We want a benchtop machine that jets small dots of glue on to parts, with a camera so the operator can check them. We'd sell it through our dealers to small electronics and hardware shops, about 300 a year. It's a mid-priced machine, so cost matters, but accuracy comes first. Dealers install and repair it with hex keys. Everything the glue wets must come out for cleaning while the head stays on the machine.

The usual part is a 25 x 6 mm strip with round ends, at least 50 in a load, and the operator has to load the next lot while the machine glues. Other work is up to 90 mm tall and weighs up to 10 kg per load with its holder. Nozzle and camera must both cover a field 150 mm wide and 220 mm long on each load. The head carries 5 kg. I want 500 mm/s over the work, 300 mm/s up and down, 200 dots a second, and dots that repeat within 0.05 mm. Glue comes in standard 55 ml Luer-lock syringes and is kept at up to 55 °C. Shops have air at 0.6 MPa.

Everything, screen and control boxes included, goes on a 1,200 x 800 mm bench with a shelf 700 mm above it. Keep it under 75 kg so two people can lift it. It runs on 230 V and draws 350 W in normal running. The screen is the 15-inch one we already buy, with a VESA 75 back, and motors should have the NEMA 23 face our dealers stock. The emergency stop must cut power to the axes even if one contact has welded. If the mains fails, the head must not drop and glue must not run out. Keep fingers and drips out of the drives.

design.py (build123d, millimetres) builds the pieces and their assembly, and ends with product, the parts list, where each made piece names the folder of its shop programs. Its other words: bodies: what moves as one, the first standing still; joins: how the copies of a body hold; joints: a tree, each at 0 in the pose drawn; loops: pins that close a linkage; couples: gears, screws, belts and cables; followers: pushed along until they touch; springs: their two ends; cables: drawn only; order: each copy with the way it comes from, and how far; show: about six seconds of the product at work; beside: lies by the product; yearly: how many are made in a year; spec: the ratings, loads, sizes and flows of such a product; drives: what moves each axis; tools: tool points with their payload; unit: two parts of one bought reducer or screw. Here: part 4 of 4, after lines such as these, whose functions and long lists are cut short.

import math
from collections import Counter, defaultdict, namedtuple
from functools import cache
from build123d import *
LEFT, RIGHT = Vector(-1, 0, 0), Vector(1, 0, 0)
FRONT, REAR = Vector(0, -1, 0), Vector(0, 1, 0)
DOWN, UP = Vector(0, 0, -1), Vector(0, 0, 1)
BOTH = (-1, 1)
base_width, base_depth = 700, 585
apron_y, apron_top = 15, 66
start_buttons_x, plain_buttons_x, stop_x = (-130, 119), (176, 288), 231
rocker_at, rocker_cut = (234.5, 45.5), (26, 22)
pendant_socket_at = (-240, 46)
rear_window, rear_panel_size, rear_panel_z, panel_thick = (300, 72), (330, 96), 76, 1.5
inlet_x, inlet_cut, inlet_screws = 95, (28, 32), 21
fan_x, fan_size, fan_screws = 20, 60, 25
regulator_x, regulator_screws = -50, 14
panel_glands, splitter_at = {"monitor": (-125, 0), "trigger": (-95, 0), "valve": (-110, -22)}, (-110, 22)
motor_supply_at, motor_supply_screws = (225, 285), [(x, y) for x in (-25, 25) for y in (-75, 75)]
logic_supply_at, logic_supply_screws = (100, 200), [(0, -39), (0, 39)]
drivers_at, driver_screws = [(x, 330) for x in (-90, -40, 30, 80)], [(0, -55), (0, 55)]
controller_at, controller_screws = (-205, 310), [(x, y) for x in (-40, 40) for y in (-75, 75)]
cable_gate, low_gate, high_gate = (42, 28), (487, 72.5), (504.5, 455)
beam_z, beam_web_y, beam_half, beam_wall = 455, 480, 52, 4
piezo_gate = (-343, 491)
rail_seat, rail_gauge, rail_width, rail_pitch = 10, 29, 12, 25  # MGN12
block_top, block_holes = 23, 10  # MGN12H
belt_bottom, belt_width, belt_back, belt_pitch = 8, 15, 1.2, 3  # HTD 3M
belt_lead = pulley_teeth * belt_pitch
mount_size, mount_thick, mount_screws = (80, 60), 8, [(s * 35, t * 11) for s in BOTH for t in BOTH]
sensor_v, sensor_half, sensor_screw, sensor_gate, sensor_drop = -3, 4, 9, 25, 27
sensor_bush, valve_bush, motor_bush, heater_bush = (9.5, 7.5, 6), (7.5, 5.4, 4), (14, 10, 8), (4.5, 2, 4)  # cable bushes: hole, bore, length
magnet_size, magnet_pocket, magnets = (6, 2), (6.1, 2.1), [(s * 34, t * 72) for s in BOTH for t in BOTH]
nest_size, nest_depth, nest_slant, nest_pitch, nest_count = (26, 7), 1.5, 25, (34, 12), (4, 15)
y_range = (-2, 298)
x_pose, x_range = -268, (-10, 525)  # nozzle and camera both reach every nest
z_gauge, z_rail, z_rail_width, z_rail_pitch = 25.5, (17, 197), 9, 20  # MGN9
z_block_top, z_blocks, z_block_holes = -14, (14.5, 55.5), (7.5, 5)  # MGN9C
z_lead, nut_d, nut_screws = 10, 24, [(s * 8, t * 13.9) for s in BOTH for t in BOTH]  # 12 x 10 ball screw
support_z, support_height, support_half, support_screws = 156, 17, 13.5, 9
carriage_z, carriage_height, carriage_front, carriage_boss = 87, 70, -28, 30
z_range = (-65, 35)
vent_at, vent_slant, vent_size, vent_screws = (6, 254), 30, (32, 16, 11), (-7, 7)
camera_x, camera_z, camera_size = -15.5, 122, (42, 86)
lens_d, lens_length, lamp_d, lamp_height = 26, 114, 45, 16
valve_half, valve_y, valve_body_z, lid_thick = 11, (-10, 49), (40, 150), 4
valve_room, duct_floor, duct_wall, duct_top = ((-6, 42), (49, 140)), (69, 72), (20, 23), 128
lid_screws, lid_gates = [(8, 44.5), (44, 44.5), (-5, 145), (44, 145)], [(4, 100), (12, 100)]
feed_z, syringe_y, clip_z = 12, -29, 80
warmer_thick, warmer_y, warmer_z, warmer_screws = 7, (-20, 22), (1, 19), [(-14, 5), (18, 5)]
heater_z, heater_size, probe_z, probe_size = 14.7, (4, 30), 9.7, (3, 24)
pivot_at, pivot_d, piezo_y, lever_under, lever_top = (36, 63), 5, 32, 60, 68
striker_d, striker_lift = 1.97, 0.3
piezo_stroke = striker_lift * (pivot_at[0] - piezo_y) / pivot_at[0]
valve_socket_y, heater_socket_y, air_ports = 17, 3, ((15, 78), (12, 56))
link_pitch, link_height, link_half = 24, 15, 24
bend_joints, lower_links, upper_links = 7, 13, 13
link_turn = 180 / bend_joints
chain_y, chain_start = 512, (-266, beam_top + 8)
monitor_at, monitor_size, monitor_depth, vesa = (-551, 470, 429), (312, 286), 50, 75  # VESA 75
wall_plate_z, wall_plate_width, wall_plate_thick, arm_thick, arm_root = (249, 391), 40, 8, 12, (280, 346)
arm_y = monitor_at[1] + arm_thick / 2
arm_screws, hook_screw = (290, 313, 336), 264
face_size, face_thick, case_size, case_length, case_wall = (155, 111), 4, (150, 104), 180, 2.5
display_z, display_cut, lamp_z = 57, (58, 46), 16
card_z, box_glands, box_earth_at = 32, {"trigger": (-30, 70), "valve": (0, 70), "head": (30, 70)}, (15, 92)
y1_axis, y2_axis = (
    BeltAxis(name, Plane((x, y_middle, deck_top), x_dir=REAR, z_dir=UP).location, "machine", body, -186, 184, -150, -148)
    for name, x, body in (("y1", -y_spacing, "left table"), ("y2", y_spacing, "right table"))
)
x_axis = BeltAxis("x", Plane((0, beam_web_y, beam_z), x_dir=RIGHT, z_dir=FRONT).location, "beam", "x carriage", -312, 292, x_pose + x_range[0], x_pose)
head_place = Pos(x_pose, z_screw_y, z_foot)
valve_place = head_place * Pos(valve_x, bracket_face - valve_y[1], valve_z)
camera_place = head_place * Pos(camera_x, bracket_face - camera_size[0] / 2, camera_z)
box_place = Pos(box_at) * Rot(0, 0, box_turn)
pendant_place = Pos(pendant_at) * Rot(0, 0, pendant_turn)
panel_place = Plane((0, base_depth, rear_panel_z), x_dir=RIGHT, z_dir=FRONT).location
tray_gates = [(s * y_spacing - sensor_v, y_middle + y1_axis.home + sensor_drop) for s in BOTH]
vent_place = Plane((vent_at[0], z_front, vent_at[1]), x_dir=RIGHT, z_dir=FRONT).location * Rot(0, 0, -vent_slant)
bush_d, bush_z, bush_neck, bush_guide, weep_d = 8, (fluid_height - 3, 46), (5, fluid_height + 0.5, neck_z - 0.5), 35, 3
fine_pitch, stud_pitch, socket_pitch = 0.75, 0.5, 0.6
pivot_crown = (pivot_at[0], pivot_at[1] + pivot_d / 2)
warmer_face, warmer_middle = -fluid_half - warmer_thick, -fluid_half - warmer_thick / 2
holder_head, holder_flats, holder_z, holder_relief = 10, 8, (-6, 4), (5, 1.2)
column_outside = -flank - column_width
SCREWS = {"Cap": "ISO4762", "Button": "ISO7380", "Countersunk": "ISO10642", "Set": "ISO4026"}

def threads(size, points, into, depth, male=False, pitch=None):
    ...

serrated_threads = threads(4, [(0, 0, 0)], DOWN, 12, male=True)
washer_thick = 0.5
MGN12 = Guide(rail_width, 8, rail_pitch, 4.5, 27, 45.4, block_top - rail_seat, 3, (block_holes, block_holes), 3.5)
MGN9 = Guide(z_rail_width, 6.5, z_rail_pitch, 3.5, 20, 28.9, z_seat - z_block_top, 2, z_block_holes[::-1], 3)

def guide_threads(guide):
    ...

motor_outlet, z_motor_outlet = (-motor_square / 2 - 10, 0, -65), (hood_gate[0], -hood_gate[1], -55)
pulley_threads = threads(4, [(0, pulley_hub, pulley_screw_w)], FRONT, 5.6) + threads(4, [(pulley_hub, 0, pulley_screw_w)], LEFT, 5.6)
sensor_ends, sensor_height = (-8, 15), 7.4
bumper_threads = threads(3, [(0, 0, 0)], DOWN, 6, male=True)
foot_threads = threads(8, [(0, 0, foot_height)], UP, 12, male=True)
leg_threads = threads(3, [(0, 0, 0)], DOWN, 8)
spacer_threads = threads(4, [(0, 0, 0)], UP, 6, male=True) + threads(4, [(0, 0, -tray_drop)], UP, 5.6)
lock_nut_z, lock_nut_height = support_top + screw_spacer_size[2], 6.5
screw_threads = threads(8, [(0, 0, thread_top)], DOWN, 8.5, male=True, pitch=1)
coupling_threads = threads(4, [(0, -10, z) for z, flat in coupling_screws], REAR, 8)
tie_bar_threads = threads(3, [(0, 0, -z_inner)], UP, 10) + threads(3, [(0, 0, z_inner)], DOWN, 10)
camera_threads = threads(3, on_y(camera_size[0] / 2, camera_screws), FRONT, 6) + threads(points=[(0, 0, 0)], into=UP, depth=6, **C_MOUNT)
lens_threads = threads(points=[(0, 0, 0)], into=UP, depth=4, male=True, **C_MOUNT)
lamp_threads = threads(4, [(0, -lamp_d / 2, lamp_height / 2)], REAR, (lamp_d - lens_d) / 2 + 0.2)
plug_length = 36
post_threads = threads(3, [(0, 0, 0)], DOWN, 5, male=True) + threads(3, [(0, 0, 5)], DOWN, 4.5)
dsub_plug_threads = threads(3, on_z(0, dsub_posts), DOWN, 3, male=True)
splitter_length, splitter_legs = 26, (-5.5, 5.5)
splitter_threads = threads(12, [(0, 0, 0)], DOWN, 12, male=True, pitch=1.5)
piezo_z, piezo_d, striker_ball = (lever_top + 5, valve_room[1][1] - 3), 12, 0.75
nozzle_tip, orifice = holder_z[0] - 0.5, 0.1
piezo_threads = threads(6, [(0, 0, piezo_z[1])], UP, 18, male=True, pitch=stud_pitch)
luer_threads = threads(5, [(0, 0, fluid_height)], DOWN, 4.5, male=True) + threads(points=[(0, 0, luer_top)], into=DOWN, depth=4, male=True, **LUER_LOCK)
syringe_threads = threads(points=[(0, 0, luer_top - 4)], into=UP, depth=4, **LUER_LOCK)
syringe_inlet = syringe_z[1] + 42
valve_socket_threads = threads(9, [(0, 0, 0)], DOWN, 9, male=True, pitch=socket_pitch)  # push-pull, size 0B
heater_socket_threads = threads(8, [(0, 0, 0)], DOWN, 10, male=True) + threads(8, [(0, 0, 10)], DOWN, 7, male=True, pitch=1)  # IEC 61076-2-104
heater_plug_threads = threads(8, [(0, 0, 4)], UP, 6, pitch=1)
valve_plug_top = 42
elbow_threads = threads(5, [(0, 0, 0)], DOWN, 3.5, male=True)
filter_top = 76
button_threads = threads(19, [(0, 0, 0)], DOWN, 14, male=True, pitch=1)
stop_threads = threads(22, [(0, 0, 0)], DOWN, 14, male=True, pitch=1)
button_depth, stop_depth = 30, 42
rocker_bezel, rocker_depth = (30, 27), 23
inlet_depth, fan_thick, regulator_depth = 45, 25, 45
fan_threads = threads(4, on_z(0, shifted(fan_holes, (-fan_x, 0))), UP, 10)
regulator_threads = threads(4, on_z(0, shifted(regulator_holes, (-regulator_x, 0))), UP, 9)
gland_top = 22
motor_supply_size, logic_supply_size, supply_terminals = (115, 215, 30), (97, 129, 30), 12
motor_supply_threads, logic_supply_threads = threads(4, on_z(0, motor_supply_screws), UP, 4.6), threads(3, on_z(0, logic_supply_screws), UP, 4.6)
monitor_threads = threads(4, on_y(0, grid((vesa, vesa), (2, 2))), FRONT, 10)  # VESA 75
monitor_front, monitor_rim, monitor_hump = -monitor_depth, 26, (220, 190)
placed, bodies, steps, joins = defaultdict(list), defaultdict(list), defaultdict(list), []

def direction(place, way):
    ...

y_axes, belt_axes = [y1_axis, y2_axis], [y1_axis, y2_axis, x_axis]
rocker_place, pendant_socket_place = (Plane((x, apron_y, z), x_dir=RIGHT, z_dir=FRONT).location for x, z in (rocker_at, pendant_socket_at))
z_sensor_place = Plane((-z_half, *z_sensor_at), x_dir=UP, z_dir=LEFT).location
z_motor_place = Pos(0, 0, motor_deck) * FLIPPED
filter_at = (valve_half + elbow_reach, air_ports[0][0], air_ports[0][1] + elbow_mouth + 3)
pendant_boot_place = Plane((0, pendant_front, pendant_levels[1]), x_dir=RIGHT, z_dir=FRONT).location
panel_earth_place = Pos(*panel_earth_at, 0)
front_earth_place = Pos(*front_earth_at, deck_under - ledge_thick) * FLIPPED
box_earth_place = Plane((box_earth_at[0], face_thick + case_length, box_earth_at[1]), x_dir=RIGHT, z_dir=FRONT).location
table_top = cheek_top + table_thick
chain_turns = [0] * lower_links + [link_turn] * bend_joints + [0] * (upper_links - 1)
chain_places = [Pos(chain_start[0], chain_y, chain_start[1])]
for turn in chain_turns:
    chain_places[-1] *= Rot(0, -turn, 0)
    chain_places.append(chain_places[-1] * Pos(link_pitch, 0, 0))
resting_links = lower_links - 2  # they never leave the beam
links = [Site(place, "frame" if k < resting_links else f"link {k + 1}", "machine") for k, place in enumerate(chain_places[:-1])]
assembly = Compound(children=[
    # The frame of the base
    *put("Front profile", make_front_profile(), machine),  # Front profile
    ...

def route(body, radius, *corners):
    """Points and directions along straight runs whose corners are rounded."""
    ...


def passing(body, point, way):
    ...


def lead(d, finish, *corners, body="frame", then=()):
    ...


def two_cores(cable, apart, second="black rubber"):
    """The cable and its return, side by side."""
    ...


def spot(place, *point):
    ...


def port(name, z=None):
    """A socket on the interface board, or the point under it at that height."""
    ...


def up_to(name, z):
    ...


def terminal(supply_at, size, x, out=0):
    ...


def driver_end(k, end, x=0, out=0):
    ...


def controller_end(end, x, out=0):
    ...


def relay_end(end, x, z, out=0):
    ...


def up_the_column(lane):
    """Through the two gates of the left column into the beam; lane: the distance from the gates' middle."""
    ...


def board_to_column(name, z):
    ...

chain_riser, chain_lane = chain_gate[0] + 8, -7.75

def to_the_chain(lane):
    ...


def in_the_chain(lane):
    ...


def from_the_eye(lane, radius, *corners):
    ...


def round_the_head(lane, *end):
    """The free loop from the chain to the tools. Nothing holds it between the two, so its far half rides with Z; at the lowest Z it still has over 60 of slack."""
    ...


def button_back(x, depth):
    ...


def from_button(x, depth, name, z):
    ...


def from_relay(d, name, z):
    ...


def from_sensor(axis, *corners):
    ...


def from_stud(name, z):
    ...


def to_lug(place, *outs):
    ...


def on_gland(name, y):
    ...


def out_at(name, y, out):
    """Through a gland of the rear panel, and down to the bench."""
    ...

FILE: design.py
def in_box(name, y):
    return spot(box_place, box_glands[name][0], y, box_glands[name][1])


def on_vent(x, y=0):
    return spot(head_place * vent_place, x, y, vent_size[2] / 2)


def on_valve(*points):
    return [spot(valve_place, *point) for point in points]


def from_heater_block(z, y, gate, pin):
    way = on_valve((warmer_middle, warmer_y[1], z), (warmer_middle, y, z), (-20, y - 6, 34), (-20, *gate), (0, *gate), (0, pin, valve_room[1][1]))
    return two_cores(lead(1, BLACK, *way, body="z carriage"), (0.7, 0.7, 0.7))


BLACK, GREY, PALE, EARTH = "black rubber", "grey plastic", "#dcdcd8 plastic", "#b8c422 plastic"
RED, ORANGE, YELLOW = "#c8343c plastic", "#f59a1e plastic", "#e8d23c plastic"
Z, Y1, Y2, X = range(4)
lanes = {"x home": -19, "x motor": -14, "z motor": -7.5, "camera": -1.5, "air": 3.5, "cooling": 8, "z home": 12, "lamp": 15.5, "vent": 19, "valve": 23.5}
x_sensor_gate = (x_axis.home + sensor_drop, beam_web_y + 11, beam_z + sensor_v)
x_motor_at = spot(x_axis.place, x_axis.motor + motor_outlet[0], 0, motor_outlet[2] - mount_thick)
z_motor_at = spot(head_place * z_motor_place, *z_motor_outlet)
z_sensor_end = spot(head_place * z_sensor_place, sensor_ends[1], 0, sensor_height / 2)
inlet_back, gland_y = base_depth - inlet_depth, base_depth + gland_top + 25
box_back, card_plugs = 2 * face_thick + case_length, face_thick + 152
cooling_leg, glue_leg = (spot(panel_place, splitter_at[0] + x, splitter_at[1], splitter_length) for x in splitter_legs)
hook_at = (column_outside - wall_plate_thick - 11, arm_y, hook_screw - 23)
plug_top, breakout = valve_body_z[1] + valve_plug_top, (-278, 348, 556)
valve_supply = route("frame", 16.5, *out_at("valve", 480, 24), (-370, 622, 3), (-370, 345, 3), in_box("valve", box_back + 45), in_box("valve", box_back - 8))


def y_motor_lead(k, axis):
    x, y, z = spot(axis.place, axis.motor + motor_outlet[0], 0, motor_outlet[2] - mount_thick)
    return lead(6, BLACK, driver_end(k, 1), driver_end(k, 1, out=25), (x, driver_end(k, 1, out=25)[1], z), (x, y, z))


# Supply rails
# 230 V, 2 A: fused and filtered inlet, power switch (both poles), then both supplies. Earth goes to its own stud on the tray, and from three more studs to the rear panel,
#   the front profile and the valve controller; the lugs lie on bare metal. Spacers bond the deck to the tray, and serrated screws the sides and profiles to the deck.
# 36 V, 9.7 A from the motor supply: through two contacts of the stop relay in series (16 A) to the drivers of Z, Y1, Y2 and X (4 A peak each, 0.75 mm2).
#   Each driver's cable carries its motor's two phases and encoder; that of Z carries the brake's pair too. One count is 0.003 mm on X and Y.
# 24 V, 4.5 A from the logic supply: to the interface board (self-resetting fuse 4 A), and from its outputs to the Z brake (0.2 A), vent valve (0.04 A), ring light (0.2 A),
#   fan (0.1 A) and stop relay (0.17 A); to the motion controller, and through it to camera, air regulator, pendant and monitor (1.6 A together);
#   through a self-resetting fuse of its own (2.6 A) and the stop relay's third contact to the valve controller (1.5 A).
# The four home sensors and four buttons go to the board's inputs. The stop button has two closed contacts, one for each channel of the relay.
#   The board's outputs for brake and vent valve get their 24 V through two more of the relay's contacts in series. The button cuts the four axes, the piezo and the heater, holds Z and lets the syringe's air out; the relay's guided contact is read back at the input "check".
# One screened cable from the valve controller parts above the valve: 0 to 120 V (3 A peak) and earth go to the push-pull plug, 24 V for the heater (15 W) and its Pt100 to the M8 plug.
# Air, 0.6 MPa, parts at the rear panel. One tube goes through regulator and vent valve to the syringe; the other through the restrictor into the valve, which it leaves by the open elbow.
#   The jet valve stands open without voltage; the vent valve then falls back and empties the syringe's air, so that no glue runs.
# A cable of several cores is drawn as one, and the plugs at the drivers, supplies and controller are left out
cables = [
    lead(6, BLACK, (inlet_x, inlet_back, 70), (inlet_x, 425, 46), (300, 425, 46), (300, 70, 46), (rocker_at[0] + 5, 70, 46), (rocker_at[0] + 5, apron_y + rocker_depth, 46)),
    lead(6, BLACK, (rocker_at[0] - 5, apron_y + rocker_depth, rocker_at[1]), (rocker_at[0] - 5, 95, rocker_at[1]), *(terminal(motor_supply_at, motor_supply_size, 10, out) for out in (20, 0))),
    lead(6, BLACK, *(terminal(motor_supply_at, motor_supply_size, 0, out) for out in (0, 75)), *(terminal(logic_supply_at, logic_supply_size, 30, out) for out in (33, 0))),
    lead(3, EARTH, *from_stud("inlet", 80), (inlet_x + 8, 440, 80), (inlet_x + 8, inlet_back, 80)),
    lead(3, EARTH, *from_stud("rear panel", rear_panel_z), (110, 528, rear_panel_z), *to_lug(panel_place * panel_earth_place, 25, 0)),
    lead(3, EARTH, *from_stud("front", 84), *to_lug(front_earth_place, 26, washer_thick)),
    lead(2, EARTH, *from_stud("valve", 80), on_gland("valve", 440), on_gland("valve", 470), then=[valve_supply, route("frame", 7, *to_lug(box_place * box_earth_place, 4, washer_thick))]),
    lead(4, GREY, *(terminal(motor_supply_at, motor_supply_size, -30, out) for out in (0, 20)), (195, 145.5, 70), (155, 260, 70), relay_end(-1, 5, 95, 20), relay_end(-1, 5, 95)),
    *(lead(4, GREY, relay_end(-1, -5, 61 + 5 * k), relay_end(-1, -5, 61 + 5 * k, 60 - 5 * k), driver_end(k, -1, 4, 30 - 5 * k), driver_end(k, -1, 4)) for k in (Z, Y1, Y2, X)),
    *(lead(4, GREY, controller_end(-1, 50 - 5 * k), controller_end(-1, 50 - 5 * k, 16 + 5 * k), driver_end(k, -1, -4, 56 + 5 * k), driver_end(k, -1, -4)) for k in (Z, Y1, Y2, X)),
    lead(4, GREY, *(terminal(logic_supply_at, logic_supply_size, -30, out) for out in (0, 16)), (60, 107.5, 50), *up_to("supply", 50)),
    lead(6, GREY, controller_end(-1, 0), controller_end(-1, 0, 30), (controller_at[0] + 20, port("controller")[1], 62), *up_to("controller", 62)),
    from_relay(4, "relay", 60),
    from_relay(3, "check", 65),
    from_relay(4, "valve", 79),
    lead(5, BLACK, relay_end(1, -7, 64), relay_end(1, -7, 64, 35), on_gland("valve", 418), on_gland("valve", 470), then=[valve_supply, route("frame", 0, in_box("valve", card_plugs + 10), in_box("valve", card_plugs))]),
    lead(3, GREY, driver_end(Z, -1), driver_end(Z, -1, out=15), *up_to("brake", 40)),
    *two_cores(lead(1.5, RED, (fan_x - 20, base_depth - fan_thick, 103), (0, 260, 76), *up_to("fan", 76)), (2.5, 0, 0)),
    lead(3, GREY, controller_end(1, 20), controller_end(1, 20, 35), (regulator_x + 10, 415, 82), (regulator_x + 10, inlet_back, 82)),
    *(from_button(x, button_depth, name, z) for x, name, z in zip(start_buttons_x + plain_buttons_x, ("start 1", "start 2", "pause", "reset"), (75, 71, 67, 63))),
    from_button(stop_x - 4, stop_depth - 0.01, "stop", 59),
    lead(3, GREY, *button_back(stop_x + 4, stop_depth - 0.01), (stop_x + 4, 84, 55), (160, 230, 55), relay_end(-1, 7, 72, 20), relay_end(-1, 7, 72)),
    *(from_sensor(axis, (*gate, z), (x, 172, z), *up_to(f"{axis.name} home", z)) for axis, gate, x, z in zip(y_axes, tray_gates, (-25, -5), (72, 68))),
    from_sensor(x_axis, x_sensor_gate, *reversed(board_to_column("x home", 28))),
    y_motor_lead(Y1, y1_axis),
    y_motor_lead(Y2, y2_axis),
    lead(6, BLACK, driver_end(X, 1), (drivers_at[X][0], 426, 37), (-250, 426, 37), *up_the_column(lanes["x motor"]), (x_motor_at[0] - 20, high_gate[0] + lanes["x motor"], beam_z + 10), (x_motor_at[0] - 20, *x_motor_at[1:]), x_motor_at),
    lead(5, GREY, (pendant_socket_at[0], apron_y + 12, pendant_socket_at[1]), controller_end(-1, pendant_socket_at[0] - controller_at[0], 30), controller_end(-1, pendant_socket_at[0] - controller_at[0])),
    lead(6, BLACK, driver_end(Z, 1), driver_end(Z, 1, out=54), (-238, 434, 45.5), *up_the_column(lanes["z motor"]), *to_the_chain(lanes["z motor"]), then=[
        in_the_chain(lanes["z motor"]), from_the_eye(lanes["z motor"], 20, -335, (-335, z_motor_at[1], 629), (*z_motor_at[:2], 629), z_motor_at)]),
    lead(3, BLACK, *board_to_column("z home", 32), *to_the_chain(lanes["z home"]), then=[
        in_the_chain(lanes["z home"]), from_the_eye(lanes["z home"], 10, z_sensor_end[0], (*z_sensor_end[:2], 600), z_sensor_end)]),
    lead(5, BLACK, controller_end(1, -30), controller_end(1, -30, 105), *up_the_column(lanes["camera"]), *to_the_chain(lanes["camera"]), then=[
        in_the_chain(lanes["camera"]), round_the_head(lanes["camera"], *(spot(camera_place, 0, 0, camera_size[1] + plug_length + out) for out in (22, 0)))]),
    *two_cores(lead(1.5, YELLOW, *board_to_column("lamp", 36), *to_the_chain(lanes["lamp"]), then=[
        in_the_chain(lanes["lamp"]), round_the_head(lanes["lamp"], (-280, 343, 555), (-259, 335, 515), (-259, 336, 360), spot(camera_place, 17, 7, lamp_height - lens_length - 4))]), (1.2, 1.6, 0), YELLOW),
    *two_cores(lead(1.5, RED, *board_to_column("vent", 40), *to_the_chain(lanes["vent"]), then=[
        in_the_chain(lanes["vent"]), from_the_eye(lanes["vent"], 8, -346, (-350, 420, 622), on_vent(-68, 5), on_vent(-4, 18), on_vent(-4, vent_size[1] / 2))]), (1.2, 1.6, 0)),
    lead(4, PALE, glue_leg, (glue_leg[0], 515, glue_leg[2]), (regulator_x - 8, 515, 90), (regulator_x - 8, inlet_back, 90)),
    lead(4, PALE, (regulator_x, inlet_back, 66), (regulator_x, 522, 66), (-250, 522, 66), *up_the_column(lanes["air"]), *to_the_chain(lanes["air"]), then=[
        in_the_chain(lanes["air"]), from_the_eye(lanes["air"], 20, -352, (-356, 420, 620), on_vent(-70), on_vent(-vent_size[0] / 2))]),
    # The syringe's tube hangs free in a ring: it is 345 long, and its ends are 155 apart at the lowest Z.
    lead(4, PALE, on_vent(vent_size[0] / 2), on_vent(36), (-197, 345, 538), body="x carriage", then=[
        [passing("z carriage", *point) for point in (((-147, 335, 485), DOWN), ((-180, 318, 440), LEFT), ((-213, 296, 475), (-0.2, -0.3, 1)), ((-226, 278, 522), (-1, -0.6, 0)), (spot(valve_place, 0, syringe_y, syringe_inlet), DOWN))]]),
    lead(4, RED, cooling_leg, (cooling_leg[0], 524, cooling_leg[2]), (-160, 524, 108), (-245, 524, 108), *up_the_column(lanes["cooling"]), *to_the_chain(lanes["cooling"]), then=[
        in_the_chain(lanes["cooling"]), round_the_head(lanes["cooling"], (-262, 350, 545), *on_valve((*filter_at[:2], 215), (*filter_at[:2], filter_at[2] + filter_top)))]),
    lead(5, BLACK, in_box("head", card_plugs), in_box("head", box_back + 45), (-385, 400, 3), (-383, 452, 3), (-383, 440, 150), (-353, 438, 225), (-339, 460, 300),
         (*piezo_gate, 385), (*piezo_gate, 432), (chain_riser, chain_y + chain_lane + lanes["valve"], 440), *to_the_chain(lanes["valve"])[1:], then=[
        in_the_chain(lanes["valve"]), round_the_head(lanes["valve"], breakout, *on_valve((0, valve_socket_y, 225), (0, valve_socket_y, plug_top)))]),
    lead(3.5, BLACK, breakout, *on_valve((0, heater_socket_y, 225), (0, heater_socket_y, plug_top)), body="z carriage"),
    {"d": 13, "finish": BLACK, "through": round_the_head(11, breakout)[2:5]},  # spiral wrap round the loop
    *two_cores(lead(1.5, RED, *on_valve((0, valve_socket_y, valve_room[1][1] + 1), (0, valve_socket_y, duct_top + 5), (0, piezo_y - piezo_d / 2, duct_top + 5)), body="z carriage"), (2, 0, 0)),
    *from_heater_block(heater_z, 32, lid_gates[0], heater_socket_y - 1.5),
    *from_heater_block(probe_z, 36, lid_gates[1], heater_socket_y + 1.5),
    lead(6, BLACK, controller_end(1, 5), controller_end(1, 5, 160), *out_at("monitor", 540, 0), (-330, 600, 3), (hook_at[0] + 18, 550, 3), (hook_at[0] + 18, 550, hook_at[2]),
         (hook_at[0], 500, hook_at[2]), (hook_at[0], 452, hook_at[2]), (hook_at[0] + 5, 452, 350), (monitor_at[0] + monitor_hump[0] / 2 + 11, 452, 350)),
    lead(5, BLACK, controller_end(1, -10), controller_end(1, -10, 150), *out_at("trigger", 530, 12), (-362, 610, 3), (-362, 330, 3), in_box("trigger", box_back + 45), in_box("trigger", card_plugs)),
    lead(5, ORANGE, *(spot(pendant_place * pendant_boot_place, 0, 0, plug_length + out) for out in (0, 20)), (-484, -12, 2.5), (-440, -70, 2.5), (pendant_socket_at[0] - 50, -70, 2.5),
         *(spot(pendant_socket_place, 0, 0, 6 + plug_length + out) for out in (25, 0))),
    lead(3, GREY, *(spot(box_place, 0, face_thick + y, display_z) for y in (6, 30))),
    *two_cores(lead(1, RED, *(spot(box_place, 0, face_thick + y, z) for y, z in ((5, lamp_z), (20, lamp_z), (20, card_z)))), (2, 0, 0)),
]

# The product

SILVER, STEEL, DARK = "anodised aluminium", "stainless steel", "black plastic"


def made(material, finish, *names):
    return {name: {"folder": name.lower().replace(" ", "_"), "material": material, "finish": finish} for name in names}


def bought(what, material, finish, grams, listed=()):
    return {"bought": what, "material": material, "finish": finish, "grams": grams, **({"threads": listed} if listed else {})}


def standard(name):
    """Screws and dowels are named by their kind and size."""
    words = name.split()
    if words[0] == "Dowel":
        return {"bought": f"ISO2338 {words[-1]}"}
    return {"bought": f"{SCREWS[words[-3].capitalize()]} {words[-1]}", "finish": STEEL if words[0] in ("Button", "Countersunk") else "blackened steel"}


MOTOR = "closed-loop stepper motor NEMA 23, 36 V 4 A 1.2 N m, with 5000-line encoder and 8 x 38 shaft"
Z_MOTOR = "closed-loop stepper motor NEMA 23, 36 V 3 A 0.6 N m, with encoder and 24 V power-off brake"
BALL_SCREW, THRUST, OUTBOARD = "ball screw 12 x 10 with flanged nut", "angular-contact ball bearing 708, 8 x 22 x 7", "flanged ball bearing F688, 8 x 16 x 5"
CHAIN, PIEZO = "drag chain 10 x 40 R45 with its end brackets", "cased piezo stack actuator 120 V, 60 um, 1800 N"
BUTTON, STOP, SWITCH = "push button 19 mm, 24 V", "emergency stop button 22 mm, 24 V 3 A, two closed contacts", "rocker switch, two poles, 250 V 16 A"
SYRINGE, ELBOW = "dispensing syringe 55 ml with piston and air adapter", "push-in elbow M5 x 4"
MONITOR, PENDANT = "15 inch monitor 24 V 15 W", "teach pendant 24 V 2 W"
SENSOR = bought("inductive proximity sensor 24 V, range 2.5 mm", "PBT-GF30", DARK, 5)
GUIDES = {"Y": ("MGN12H linear guide, 420 long", 273, 54, MGN12), "X": ("MGN12H linear guide, 650 long", 423, 54, MGN12), "Z": ("MGN9C linear guide, 180 long", 68, 16, MGN9)}

pieces = {
    **made("aluminium 6063-T6", SILVER, "Front profile", "Rear profile", "Left side", "Right side", "Left column", "Right column", "Beam", "X cover", "Y bed", "Y cover", "Z bed", "Z cover"),
    **made(
        "aluminium 6061-T6", SILVER, "Left front cheek", "Right front cheek", "Left rear cheek", "Right rear cheek", "Column cap", "Cover seat", "Stop block", "Motor mount", "Idler fork",
        "Jack anchor", "Belt clamp", "Clamp plate", "Y saddle", "X saddle", "End plate", "Table", "Foot plate", "Bearing block", "Bearing cap", "Z carriage", "Motor plate",
        "Top plate", "Tool plate", "Camera bracket", "Valve bracket", "Heater block",
    ),
    **made("aluminium 6061-T6", "#b4b8bb paint", "Left deck", "Right deck"),
    **made("aluminium 6061-T6", "#4a4e52 paint", "Wall plate", "Monitor arm"),
    **made("aluminium 6061-T6", "#e8203c paint", "Controller face"),
    **made("aluminium 6061-T6", "black paint", "Controller back"),
    **made("aluminium 6063-T6", "black paint", "Controller case"),
    **made("aluminium 5052-H32", SILVER, "Hood side", "Hood back", "Motor hood"),
    **made("galvanised steel DX51D", "zinc steel", "Floor", "Tray", "Rear panel", "Home flag", "Z flag"),
    **made("stainless steel 304", STEEL, "Cable hook", "Return spring"),
    **made("stainless steel 303", STEEL, "Idler spacer", "Idler collar", "Screw spacer", "Fluid block", "Nozzle holder"),
    **made("stainless steel 420", STEEL, "Valve housing", "Valve lid"),
    **made("tool steel O1", "steel", "Lever"),
    **made("phosphor bronze", "bronze", "Guide bush", "Lever spacer"),
    **made("acetal (POM)", DARK, "Syringe clip"),
    **made("PVC", DARK, "Trim strip"),
    **made("phenolic laminate", "#7d4a2c plastic", "Left fixture", "Right fixture", "Insulator"),
    **made("FR4", "green plastic", "Interface board"),
    **{name: standard(name) for name in placed if name.startswith("Dowel") or " screw M" in name},
    **{f"{axis} rail": bought(what, "bearing steel 100Cr6", "steel", grams) for axis, (what, grams, _, guide) in GUIDES.items()},
    **{f"{axis} block": bought(what, "bearing steel 100Cr6", "steel", grams, guide_threads(guide)) for axis, (what, _, grams, guide) in GUIDES.items()},
    **{f"{name} bearing {ring} ring": {"bought": f"BEARING {size}"} for name, size in (("Idler", 695), ("Tail", 686)) for ring in ("inner", "outer")},
    "Thrust bearing inner ring": bought(THRUST, "bearing steel 100Cr6", "steel", 4),
    "Thrust bearing outer ring": bought(THRUST, "bearing steel 100Cr6", "steel", 8),
    "Pulley bearing inner ring": bought(OUTBOARD, "bearing steel 100Cr6", "steel", 1.4),
    "Pulley bearing outer ring": bought(OUTBOARD, "bearing steel 100Cr6", "steel", 3.2),
    "Motor": bought(MOTOR, "steel", "black paint", 845),
    "Motor shaft": bought(MOTOR, "steel", "steel", 30),
    "Z motor": bought(Z_MOTOR, "steel", "black paint", 850),
    "Z motor shaft": bought(Z_MOTOR, "steel", "steel", 23),
    "Pulley": bought("timing pulley HTD 3M, 20 teeth, bore 8", "aluminium 6061-T6", "aluminium", 16, pulley_threads),
    "Idler roller": bought("toothed idler HTD 3M, 20 teeth, bored for two 695 bearings", "aluminium 6061-T6", "aluminium", 7),
    "Y belt": bought("open timing belt HTD 3M x 15, steel cord, cut to 800", "rubber", BLACK, 30),
    "X belt": bought("open timing belt HTD 3M x 15, steel cord, cut to 1268", "rubber", BLACK, 47),
    "Ball screw": bought(BALL_SCREW, "bearing steel 100Cr6", "steel", 145, screw_threads),
    "Ball nut": bought(BALL_SCREW, "bearing steel 100Cr6", "steel", 130),
    "Screw lock nut": bought("self-locking bearing nut M8 x 1", "steel", "blackened steel", 5, threads(8, [(0, 0, 0)], UP, lock_nut_height, pitch=1)),
    "Coupling": bought("beam coupling 20 x 25, bores 6 and 8", "aluminium 7075-T6", "aluminium", 17, coupling_threads),
    "Belt axis sensor": SENSOR,
    "Z sensor": SENSOR,
    "Bumper": bought("polyurethane buffer 10 x 12, 95 Shore A, with M3 stud", "TPU", BLACK, 2, bumper_threads),
    **{f"{name} cable bush": bought(f"rubber grommet {hole} x {bore}", "rubber", BLACK, 0.5) for name, (hole, bore, _) in (("Sensor", sensor_bush), ("Valve", valve_bush), ("Motor", motor_bush), ("Heater", heater_bush))},
    "Tie bar": bought("hexagon spacer M3 x 84", "brass C360", "brass", 17, tie_bar_threads),
    "Fixture leg": bought("hexagon spacer M3 x 12", "brass C360", "brass", 3, leg_threads),
    "Tray spacer": bought("hexagon spacer M4 x 8, male and female", "brass C360", "brass", 3, spacer_threads),
    "Serrated screw": bought("socket screw M4 x 12 with serrated flange", "steel", "zinc steel", 2.3, serrated_threads),
    "Toothed washer": bought("toothed washer DIN 6797 A 4.3", "spring steel", "zinc steel", 0.1),
    "Locating pin": bought("hardened and ground bullet-nosed locating pin, shank 6 r6", "stainless steel 420", STEEL, 2.2),
    "Magnet": {"bought": "MAGNET 6x2"},
    "Foot washer": bought("large washer ISO 7093, 8.4 x 24 x 2", "steel", "zinc steel", 6),
    "Foot": bought("rubber machine foot 40 x 20 with M8 stud", "rubber", BLACK, 45, foot_threads),
    "Deck plug": bought("rubber blanking plug 8.5", "rubber", BLACK, 1),
    "Chain anchor": bought(CHAIN, "mild steel S235", "zinc steel", 30),
    "Chain eye": bought(CHAIN, "mild steel S235", "zinc steel", 30),
    "Chain link": bought(CHAIN, "PA6", "#2c2d2f plastic", 6),
    "Camera": bought("industrial camera, C-mount, 24 V 3 W", "aluminium 6061-T6", "#2b2b2d paint", 190, camera_threads),
    "Lens": bought("telecentric lens, C-mount, working distance 65 mm", "aluminium 6061-T6", "black paint", 110, lens_threads),
    "Ring light": bought("LED ring light 24 V 4 W", "aluminium 6061-T6", "black paint", 40, lamp_threads),
    "Camera plug": bought("D-sub plug, moulded", "PVC", "#1c2490 plastic", 20),
    "Air splitter": bought("push-in bulkhead Y connector, 6 to two 4", "PBT-GF30", DARK, 14, splitter_threads),
    "Vent valve": bought("3/2 solenoid air valve 24 V 1 W, 0.7 MPa, push-in 4, venting without current", "PBT-GF30", DARK, 14),
    "Air elbow": bought(ELBOW, "PBT-GF30", DARK, 5, elbow_threads),
    "Elbow collar": bought(ELBOW, "acetal (POM)", "#3a78c8 plastic", 0.3),
    "Air filter": bought("in-line air filter with 0.4 restrictor and 4 mm stem", "PP", "#ddd5c4 plastic", 8),
    "Piezo stack": bought(PIEZO, "stainless steel 304", STEEL, 50, piezo_threads),
    "Piezo tip": bought(PIEZO, "stainless steel 420", STEEL, 2),
    "Piezo lock nut": {"bought": "ISO4035 M6x0.5"},
    "Striker": bought("carbide jet valve tappet, 1.5 ball", "tungsten carbide", "steel", 3.5),
    "Nozzle": bought("carbide nozzle insert 0.1", "tungsten carbide", "steel", 0.15),
    "Striker seal": bought("flanged PTFE lip seal 2 x 5 for jet valve tappets", "PTFE", "white plastic", 0.1),
    **{f"{name} seal": {"bought": f"ORING {bore}x1", "material": "rubber FKM"} for name, bore in (("Plug", 4), ("Luer", 5), ("Nozzle", 6))},
    "Feed plug": {"bought": "ISO7380 M4x5", "material": "stainless steel 316", "finish": STEEL},
    "Pivot pin": bought("hardened dowel ISO 8734, 5 x 22", "bearing steel 100Cr6", "steel", 3.4),
    "Heater": bought("cartridge heater 4 x 30, 24 V 15 W, with thermal fuse", "stainless steel 304", STEEL, 2),
    "Heat probe": bought("Pt100 temperature sensor 3 x 24, the heater's thermostat", "stainless steel 304", STEEL, 1),
    "Luer adapter": bought("Luer lock adapter M5", "stainless steel 316", STEEL, 4, luer_threads),
    "Valve socket": bought("push-pull panel socket size 0B, 3 poles, 400 V 8 A", "brass C360", "chrome", 3, valve_socket_threads),
    "Valve plug": bought("push-pull cable plug size 0B, 3 poles, 400 V 8 A", "brass C360", "#1b1b1d paint", 11),
    "Heater socket": bought("M8 panel socket, 4 poles, 30 V 3 A", "brass C360", "chrome", 6, heater_socket_threads),
    "Heater plug": bought("M8 cable plug, 4 poles, 30 V 3 A, with coupling nut", "PBT-GF30", DARK, 8, heater_plug_threads),
    "Syringe": bought(SYRINGE, "PP", "#b8380f plastic", 18, syringe_threads),
    "Syringe piston": bought(SYRINGE, "HDPE", "white plastic", 2),
    "Syringe head": bought(SYRINGE, "acetal (POM)", "#1f9a55 plastic", 12),
    "Push button": bought(BUTTON, "stainless steel 304", "chrome", 22, button_threads),
    "Start ring": bought(BUTTON, "PC", "#1f8a45 plastic", 0.2),
    "Button ring": bought(BUTTON, "PC", DARK, 0.2),
    "Button nut": bought("panel nut M19 x 1", "brass C360", "chrome", 3, threads(19, [(0, 0, 0)], UP, 3, pitch=1)),
    "Stop button": bought(STOP, "PA6", "#e6b95a plastic", 30, stop_threads),
    "Stop mushroom": bought(STOP, "PA6", "#e01820 plastic", 6),
    "Stop nut": bought("panel nut M22 x 1", "brass C360", "chrome", 4, threads(22, [(0, 0, 0)], UP, 3, pitch=1)),
    "Power switch": bought(SWITCH, "PA6", DARK, 12),
    "Power rocker": bought(SWITCH, "PC", "#e01820 plastic", 2),
    "Pendant socket": bought("D-sub socket, 9 poles", "mild steel S235", "zinc steel", 6),
    "Jack post": bought("D-sub jack post M3", "brass C360", "chrome", 1, post_threads),
    "Pendant plug": bought("D-sub plug, 9 poles, with thumb screws", "PVC", ORANGE, 25, dsub_plug_threads),
    "Mains inlet": bought("IEC C14 mains inlet with filter and fuse, 250 V 4 A", "PA6", DARK, 60),
    "Fan": bought("fan 60 x 25, 24 V 2 W", "PBT-GF30", DARK, 55, fan_threads),
    "Air regulator": bought("electro-pneumatic regulator 24 V 3 W, 0.05 to 0.9 MPa", "aluminium 6061-T6", "grey paint", 200, regulator_threads),
    "Gland": {"bought": "GLAND M12", "finish": DARK},
    "Gland nut": {"bought": "ISO4035 M12x1.5"},
    "Motor supply": bought("enclosed power supply 230 V to 36 V 350 W", "aluminium 5052-H32", "aluminium", 760, motor_supply_threads),
    "Logic supply": bought("enclosed power supply 230 V to 24 V 100 W", "aluminium 5052-H32", "aluminium", 340, logic_supply_threads),
    "Motor driver": bought("closed-loop stepper driver 24 to 48 V 6 A", "aluminium 6063-T6", "black paint", 280),
    "Motion controller": bought("four-axis motion and vision controller 24 V 15 W", "aluminium 6063-T6", "grey paint", 700),
    "Stop relay": bought("two-channel safety relay 24 V 4 W, guided contacts: five of 16 A and one for checking", "PA6", "#d8b820 plastic", 220),
    "Clinch nut M3": {"bought": "CLINCH M3"},
    "Clinch nut M4": {"bought": "CLINCH M4"},
    "Standoff M3x12": {"bought": "STANDOFF M3x12"},
    "Earth stud": {"bought": "STUD M4x12"},
    "Earth lug": bought("ring terminal M4 for the earth wire", "copper", "zinc steel", 1),
    "Earth nut": {"bought": "ISO4032 M4"},
    "Monitor": bought(MONITOR, "ABS", "#2e2f31 plastic", 1400, monitor_threads),
    "Monitor screen": bought(MONITOR, "glass", "#0a48c4 paint", 900),
    "Monitor key": bought(MONITOR, "ABS", "#c8cacc plastic", 0.2),
    "Monitor button": bought(MONITOR, "ABS", "#c8cacc plastic", 0.2),
    "Controller display": bought("2.8 inch touch display 5 V 1 W", "glass", "#58b4e6 paint", 35),
    "Controller lamp": {"bought": "LED 3", "finish": "white plastic"},
    "Piezo driver": bought("switching piezo driver and heater controller card, 24 V 36 W, output 0 to 120 V", "FR4", "green plastic", 520),
    "Controller foot": {"bought": "FOOT 10x3"},
    "Pendant": bought(PENDANT, "ABS", "#e8641e plastic", 170),
    "Pendant top": bought(PENDANT, "ABS", "#2a2d36 plastic", 130),
    "Pendant screen": bought(PENDANT, "glass", "#8d9294 paint", 40),
    "Pendant keypad": bought(PENDANT, "silicone", "#8f9cb0 plastic", 15),
    "Pendant knob": bought(PENDANT, "ABS", "#8a8ca4 plastic", 2),
    "Pendant boot": bought(PENDANT, "PVC", ORANGE, 15),
}
pieces["Valve housing"]["threads"] = [
    thread for size, y, pitch in ((6, piezo_y, stud_pitch), (9, valve_socket_y, socket_pitch)) for thread in threads(size, [(0, y, valve_body_z[1])], DOWN, valve_body_z[1] - valve_room[1][1], pitch=pitch)
]
pieces["Fluid block"]["threads"] = threads(6, [(0, 0, 0.8)], UP, 4.4, pitch=fine_pitch)
pieces["Nozzle holder"]["threads"] = threads(6, [(0, 0, holder_z[1])], DOWN, holder_z[1] - holder_relief[1], male=True, pitch=fine_pitch)


def joint(name, kind, on, moves, place, point, way, **more):
    return {"name": name, "type": kind, "on": on, "moves": moves, "at": [round(c, 3) for c in spot(place, *point)], "axis": direction(place, way), **more}


def chain_pose(pitches):
    bent = lambda k: link_turn if lower_links <= k - pitches < lower_links + bend_joints else 0
    return {"x": 2 * link_pitch * pitches, **{f"chain {k + 1}": round(bent(k) - chain_turns[k], 3) for k in range(resting_links + 1, len(links) - 1)}}


def traverse(start, end, seconds, **others):
    count, way = abs(end - start), 1 if end > start else -1
    between = lambda n: {name: round(a + (b - a) * n / count, 2) for name, (a, b) in others.items()}
    return [{"move": {**chain_pose(start + way * n), **between(n)}, "seconds": seconds / count, "steady": True} for n in range(1, count + 1)]

def jetted_row(start, end):
    shot = [{"move": {"jet": stroke}, "seconds": 0.06} for stroke in (round(piezo_stroke, 3), 0)]
    return [step for move in traverse(start, end, 0.25 * abs(end - start)) for step in (move, *shot)]


belts, held = ("Y belt-1", "Y belt-2", "X belt-1"), len(magnets) * len(y_axes)
work_z = z_range[0] + 1
work_y1, work_y2 = (round(nest_pitch[0] / 2 - y1_axis.saddle + hand * 4 / math.tan(math.radians(nest_slant)), 1) for hand in BOTH)

product = {
    "name": "Benchtop jet glue dispensing machine",
    "yearly": 300,
    "pieces": pieces,
    "bodies": {"frame": bodies["frame"], **bodies},
    "joins": joins + [[f"Chain link-{n}", f"Chain link-{n + 1}", "linked"] for n in range(1, resting_links)] + [[f"Magnet-{n}", f"Magnet-{n + held}", "magnet"] for n in range(1, held + 1)],
    "joints": [
        *(joint(a.name, "slide", "frame", a.carries, a.place, (a.saddle, rail_gauge, block_top), RIGHT, range=list(x_range if a is x_axis else y_range)) for a in belt_axes),
        joint("z", "slide", "x carriage", "z carriage", head_place, (z_gauge, z_block_top, carriage_z), UP, range=list(z_range)),
        *(joint(f"{a.name} rotor", "hinge", "frame", f"{a.name} rotor", a.place, (a.motor, 0, belt_bottom), UP) for a in belt_axes),
        *(joint(f"{a.name} idler", "hinge", "frame", f"{a.name} idler", a.place, (a.idler, 0, belt_bottom), UP) for a in belt_axes),
        joint("z screw", "hinge", "x carriage", "z screw", head_place, (0, 0, support_z), UP),
        joint("jet", "slide", "z carriage", "piezo tip", valve_place, (0, piezo_y, piezo_z[0]), DOWN, range=[0, round(piezo_stroke, 3)]),
        joint("lever", "hinge", "z carriage", "lever", valve_place, (0, *pivot_crown), RIGHT, range=[0, round(math.degrees(striker_lift / pivot_at[0]), 2)]),
        joint("striker", "slide", "z carriage", "striker", valve_place, (0, 0, bush_guide), DOWN, range=[0, striker_lift]),
        *(
            joint(f"chain {k + 1}", "hinge", links[k - 1].body, link.body, link.place, (0, 0, 0), FRONT, range=[round(a - chain_turns[k], 2) for a in (-1, 30)], limp=True)
            for k, link in enumerate(links[resting_links:], resting_links)
        ),
    ],
    "loops": [{"between": [links[-1].body, "x carriage"], "at": [round(c, 3) for c in chain_places[-1].position], "axis": [0, 1, 0]}],
    "couples": [
        *({"follows": f"{a.name} rotor", "drive": a.name, "ratio": -360 / belt_lead, "between": [f"Belt clamp-{n}", f"Pulley-{n}"], "belt": belt} for n, (a, belt) in enumerate(zip(belt_axes, belts), 1)),
        *({"follows": f"{a.name} idler", "drive": f"{a.name} rotor", "between": [f"Idler roller-{n}", f"Pulley-{n}"], "belt": belt} for n, (a, belt) in enumerate(zip(belt_axes, belts), 1)),
        {"follows": "z screw", "drive": "z", "ratio": -360 / z_lead, "between": ["Ball screw-1", "Ball nut-1"], "unit": True},
    ],
    "followers": [{"joint": "lever", "between": ["Lever-1", "Piezo tip-1"], "toward": -1}, {"joint": "striker", "between": ["Striker-1", "Lever-1"], "toward": -1}],
    "springs": [{"copy": "Return spring-1", "from": ["z carriage", list(spot(valve_place, 0, 0, bush_z[1]))], "to": ["striker", list(spot(valve_place, 0, 0, lever_under - 2))]}],
    # "rated" is what the steppers still give at full speed, "peak" what they hold at rest.
    "drives": [
        *({"joint": a.name, "by": [f"Motor-{n}", f"Motor shaft-{n}"], "rated": 80, "peak": 125, "speed": 500} for n, a in enumerate(belt_axes, 1)),
        {"joint": "z", "by": ["Z motor-1", "Z motor shaft-1"], "rated": 140, "peak": 340, "speed": 300, "brake": True},
        {"joint": "jet", "by": ["Piezo stack-1", "Piezo tip-1"], "rated": 800, "peak": 1800, "speed": 200},
    ],
    "tools": [
        {"on": "Nozzle-1", "at": list(spot(valve_place, 0, 0, nozzle_tip)), "payload_kg": 5},
        *({"on": f"Table-{n}", "at": list(spot(a.place, a.saddle, 0, table_top)), "payload_kg": 10} for n, a in enumerate(y_axes, 1)),
    ],
    "cables": cables,
    "order": steps["groups"] + steps["machine"],
    "show": [
        *traverse(0, 1, 0.7, y1=(0, work_y1), z=(0, work_z)),
        *jetted_row(1, 3),
        {"move": {"y1": work_y1 + nest_pitch[0]}, "seconds": 0.25},
        *jetted_row(3, 1),
        *traverse(1, 2, 0.3, z=(work_z, 0)),
        *traverse(2, 7, 0.9, y1=(work_y1 + nest_pitch[0], 0), y2=(0, work_y2), z=(0, -30)),
        {"move": {"z": work_z}, "seconds": 0.25},
        *jetted_row(7, 9),
        {"move": {"y2": work_y2 + nest_pitch[0]}, "seconds": 0.25},
        *jetted_row(9, 7),
        *traverse(7, 0, 1.2, y2=(work_y2 + nest_pitch[0], 0), z=(work_z, 0)),
    ],
    "beside": ["Controller case-1"],
    "spec": {"grams": 65000, "volts": 230, "watts": 350, "mates": [["Monitor arm-1", "VESA 75"], ["Motor mount-1", "NEMA 23"]], "hot": {"Heater-1": 55}},
}
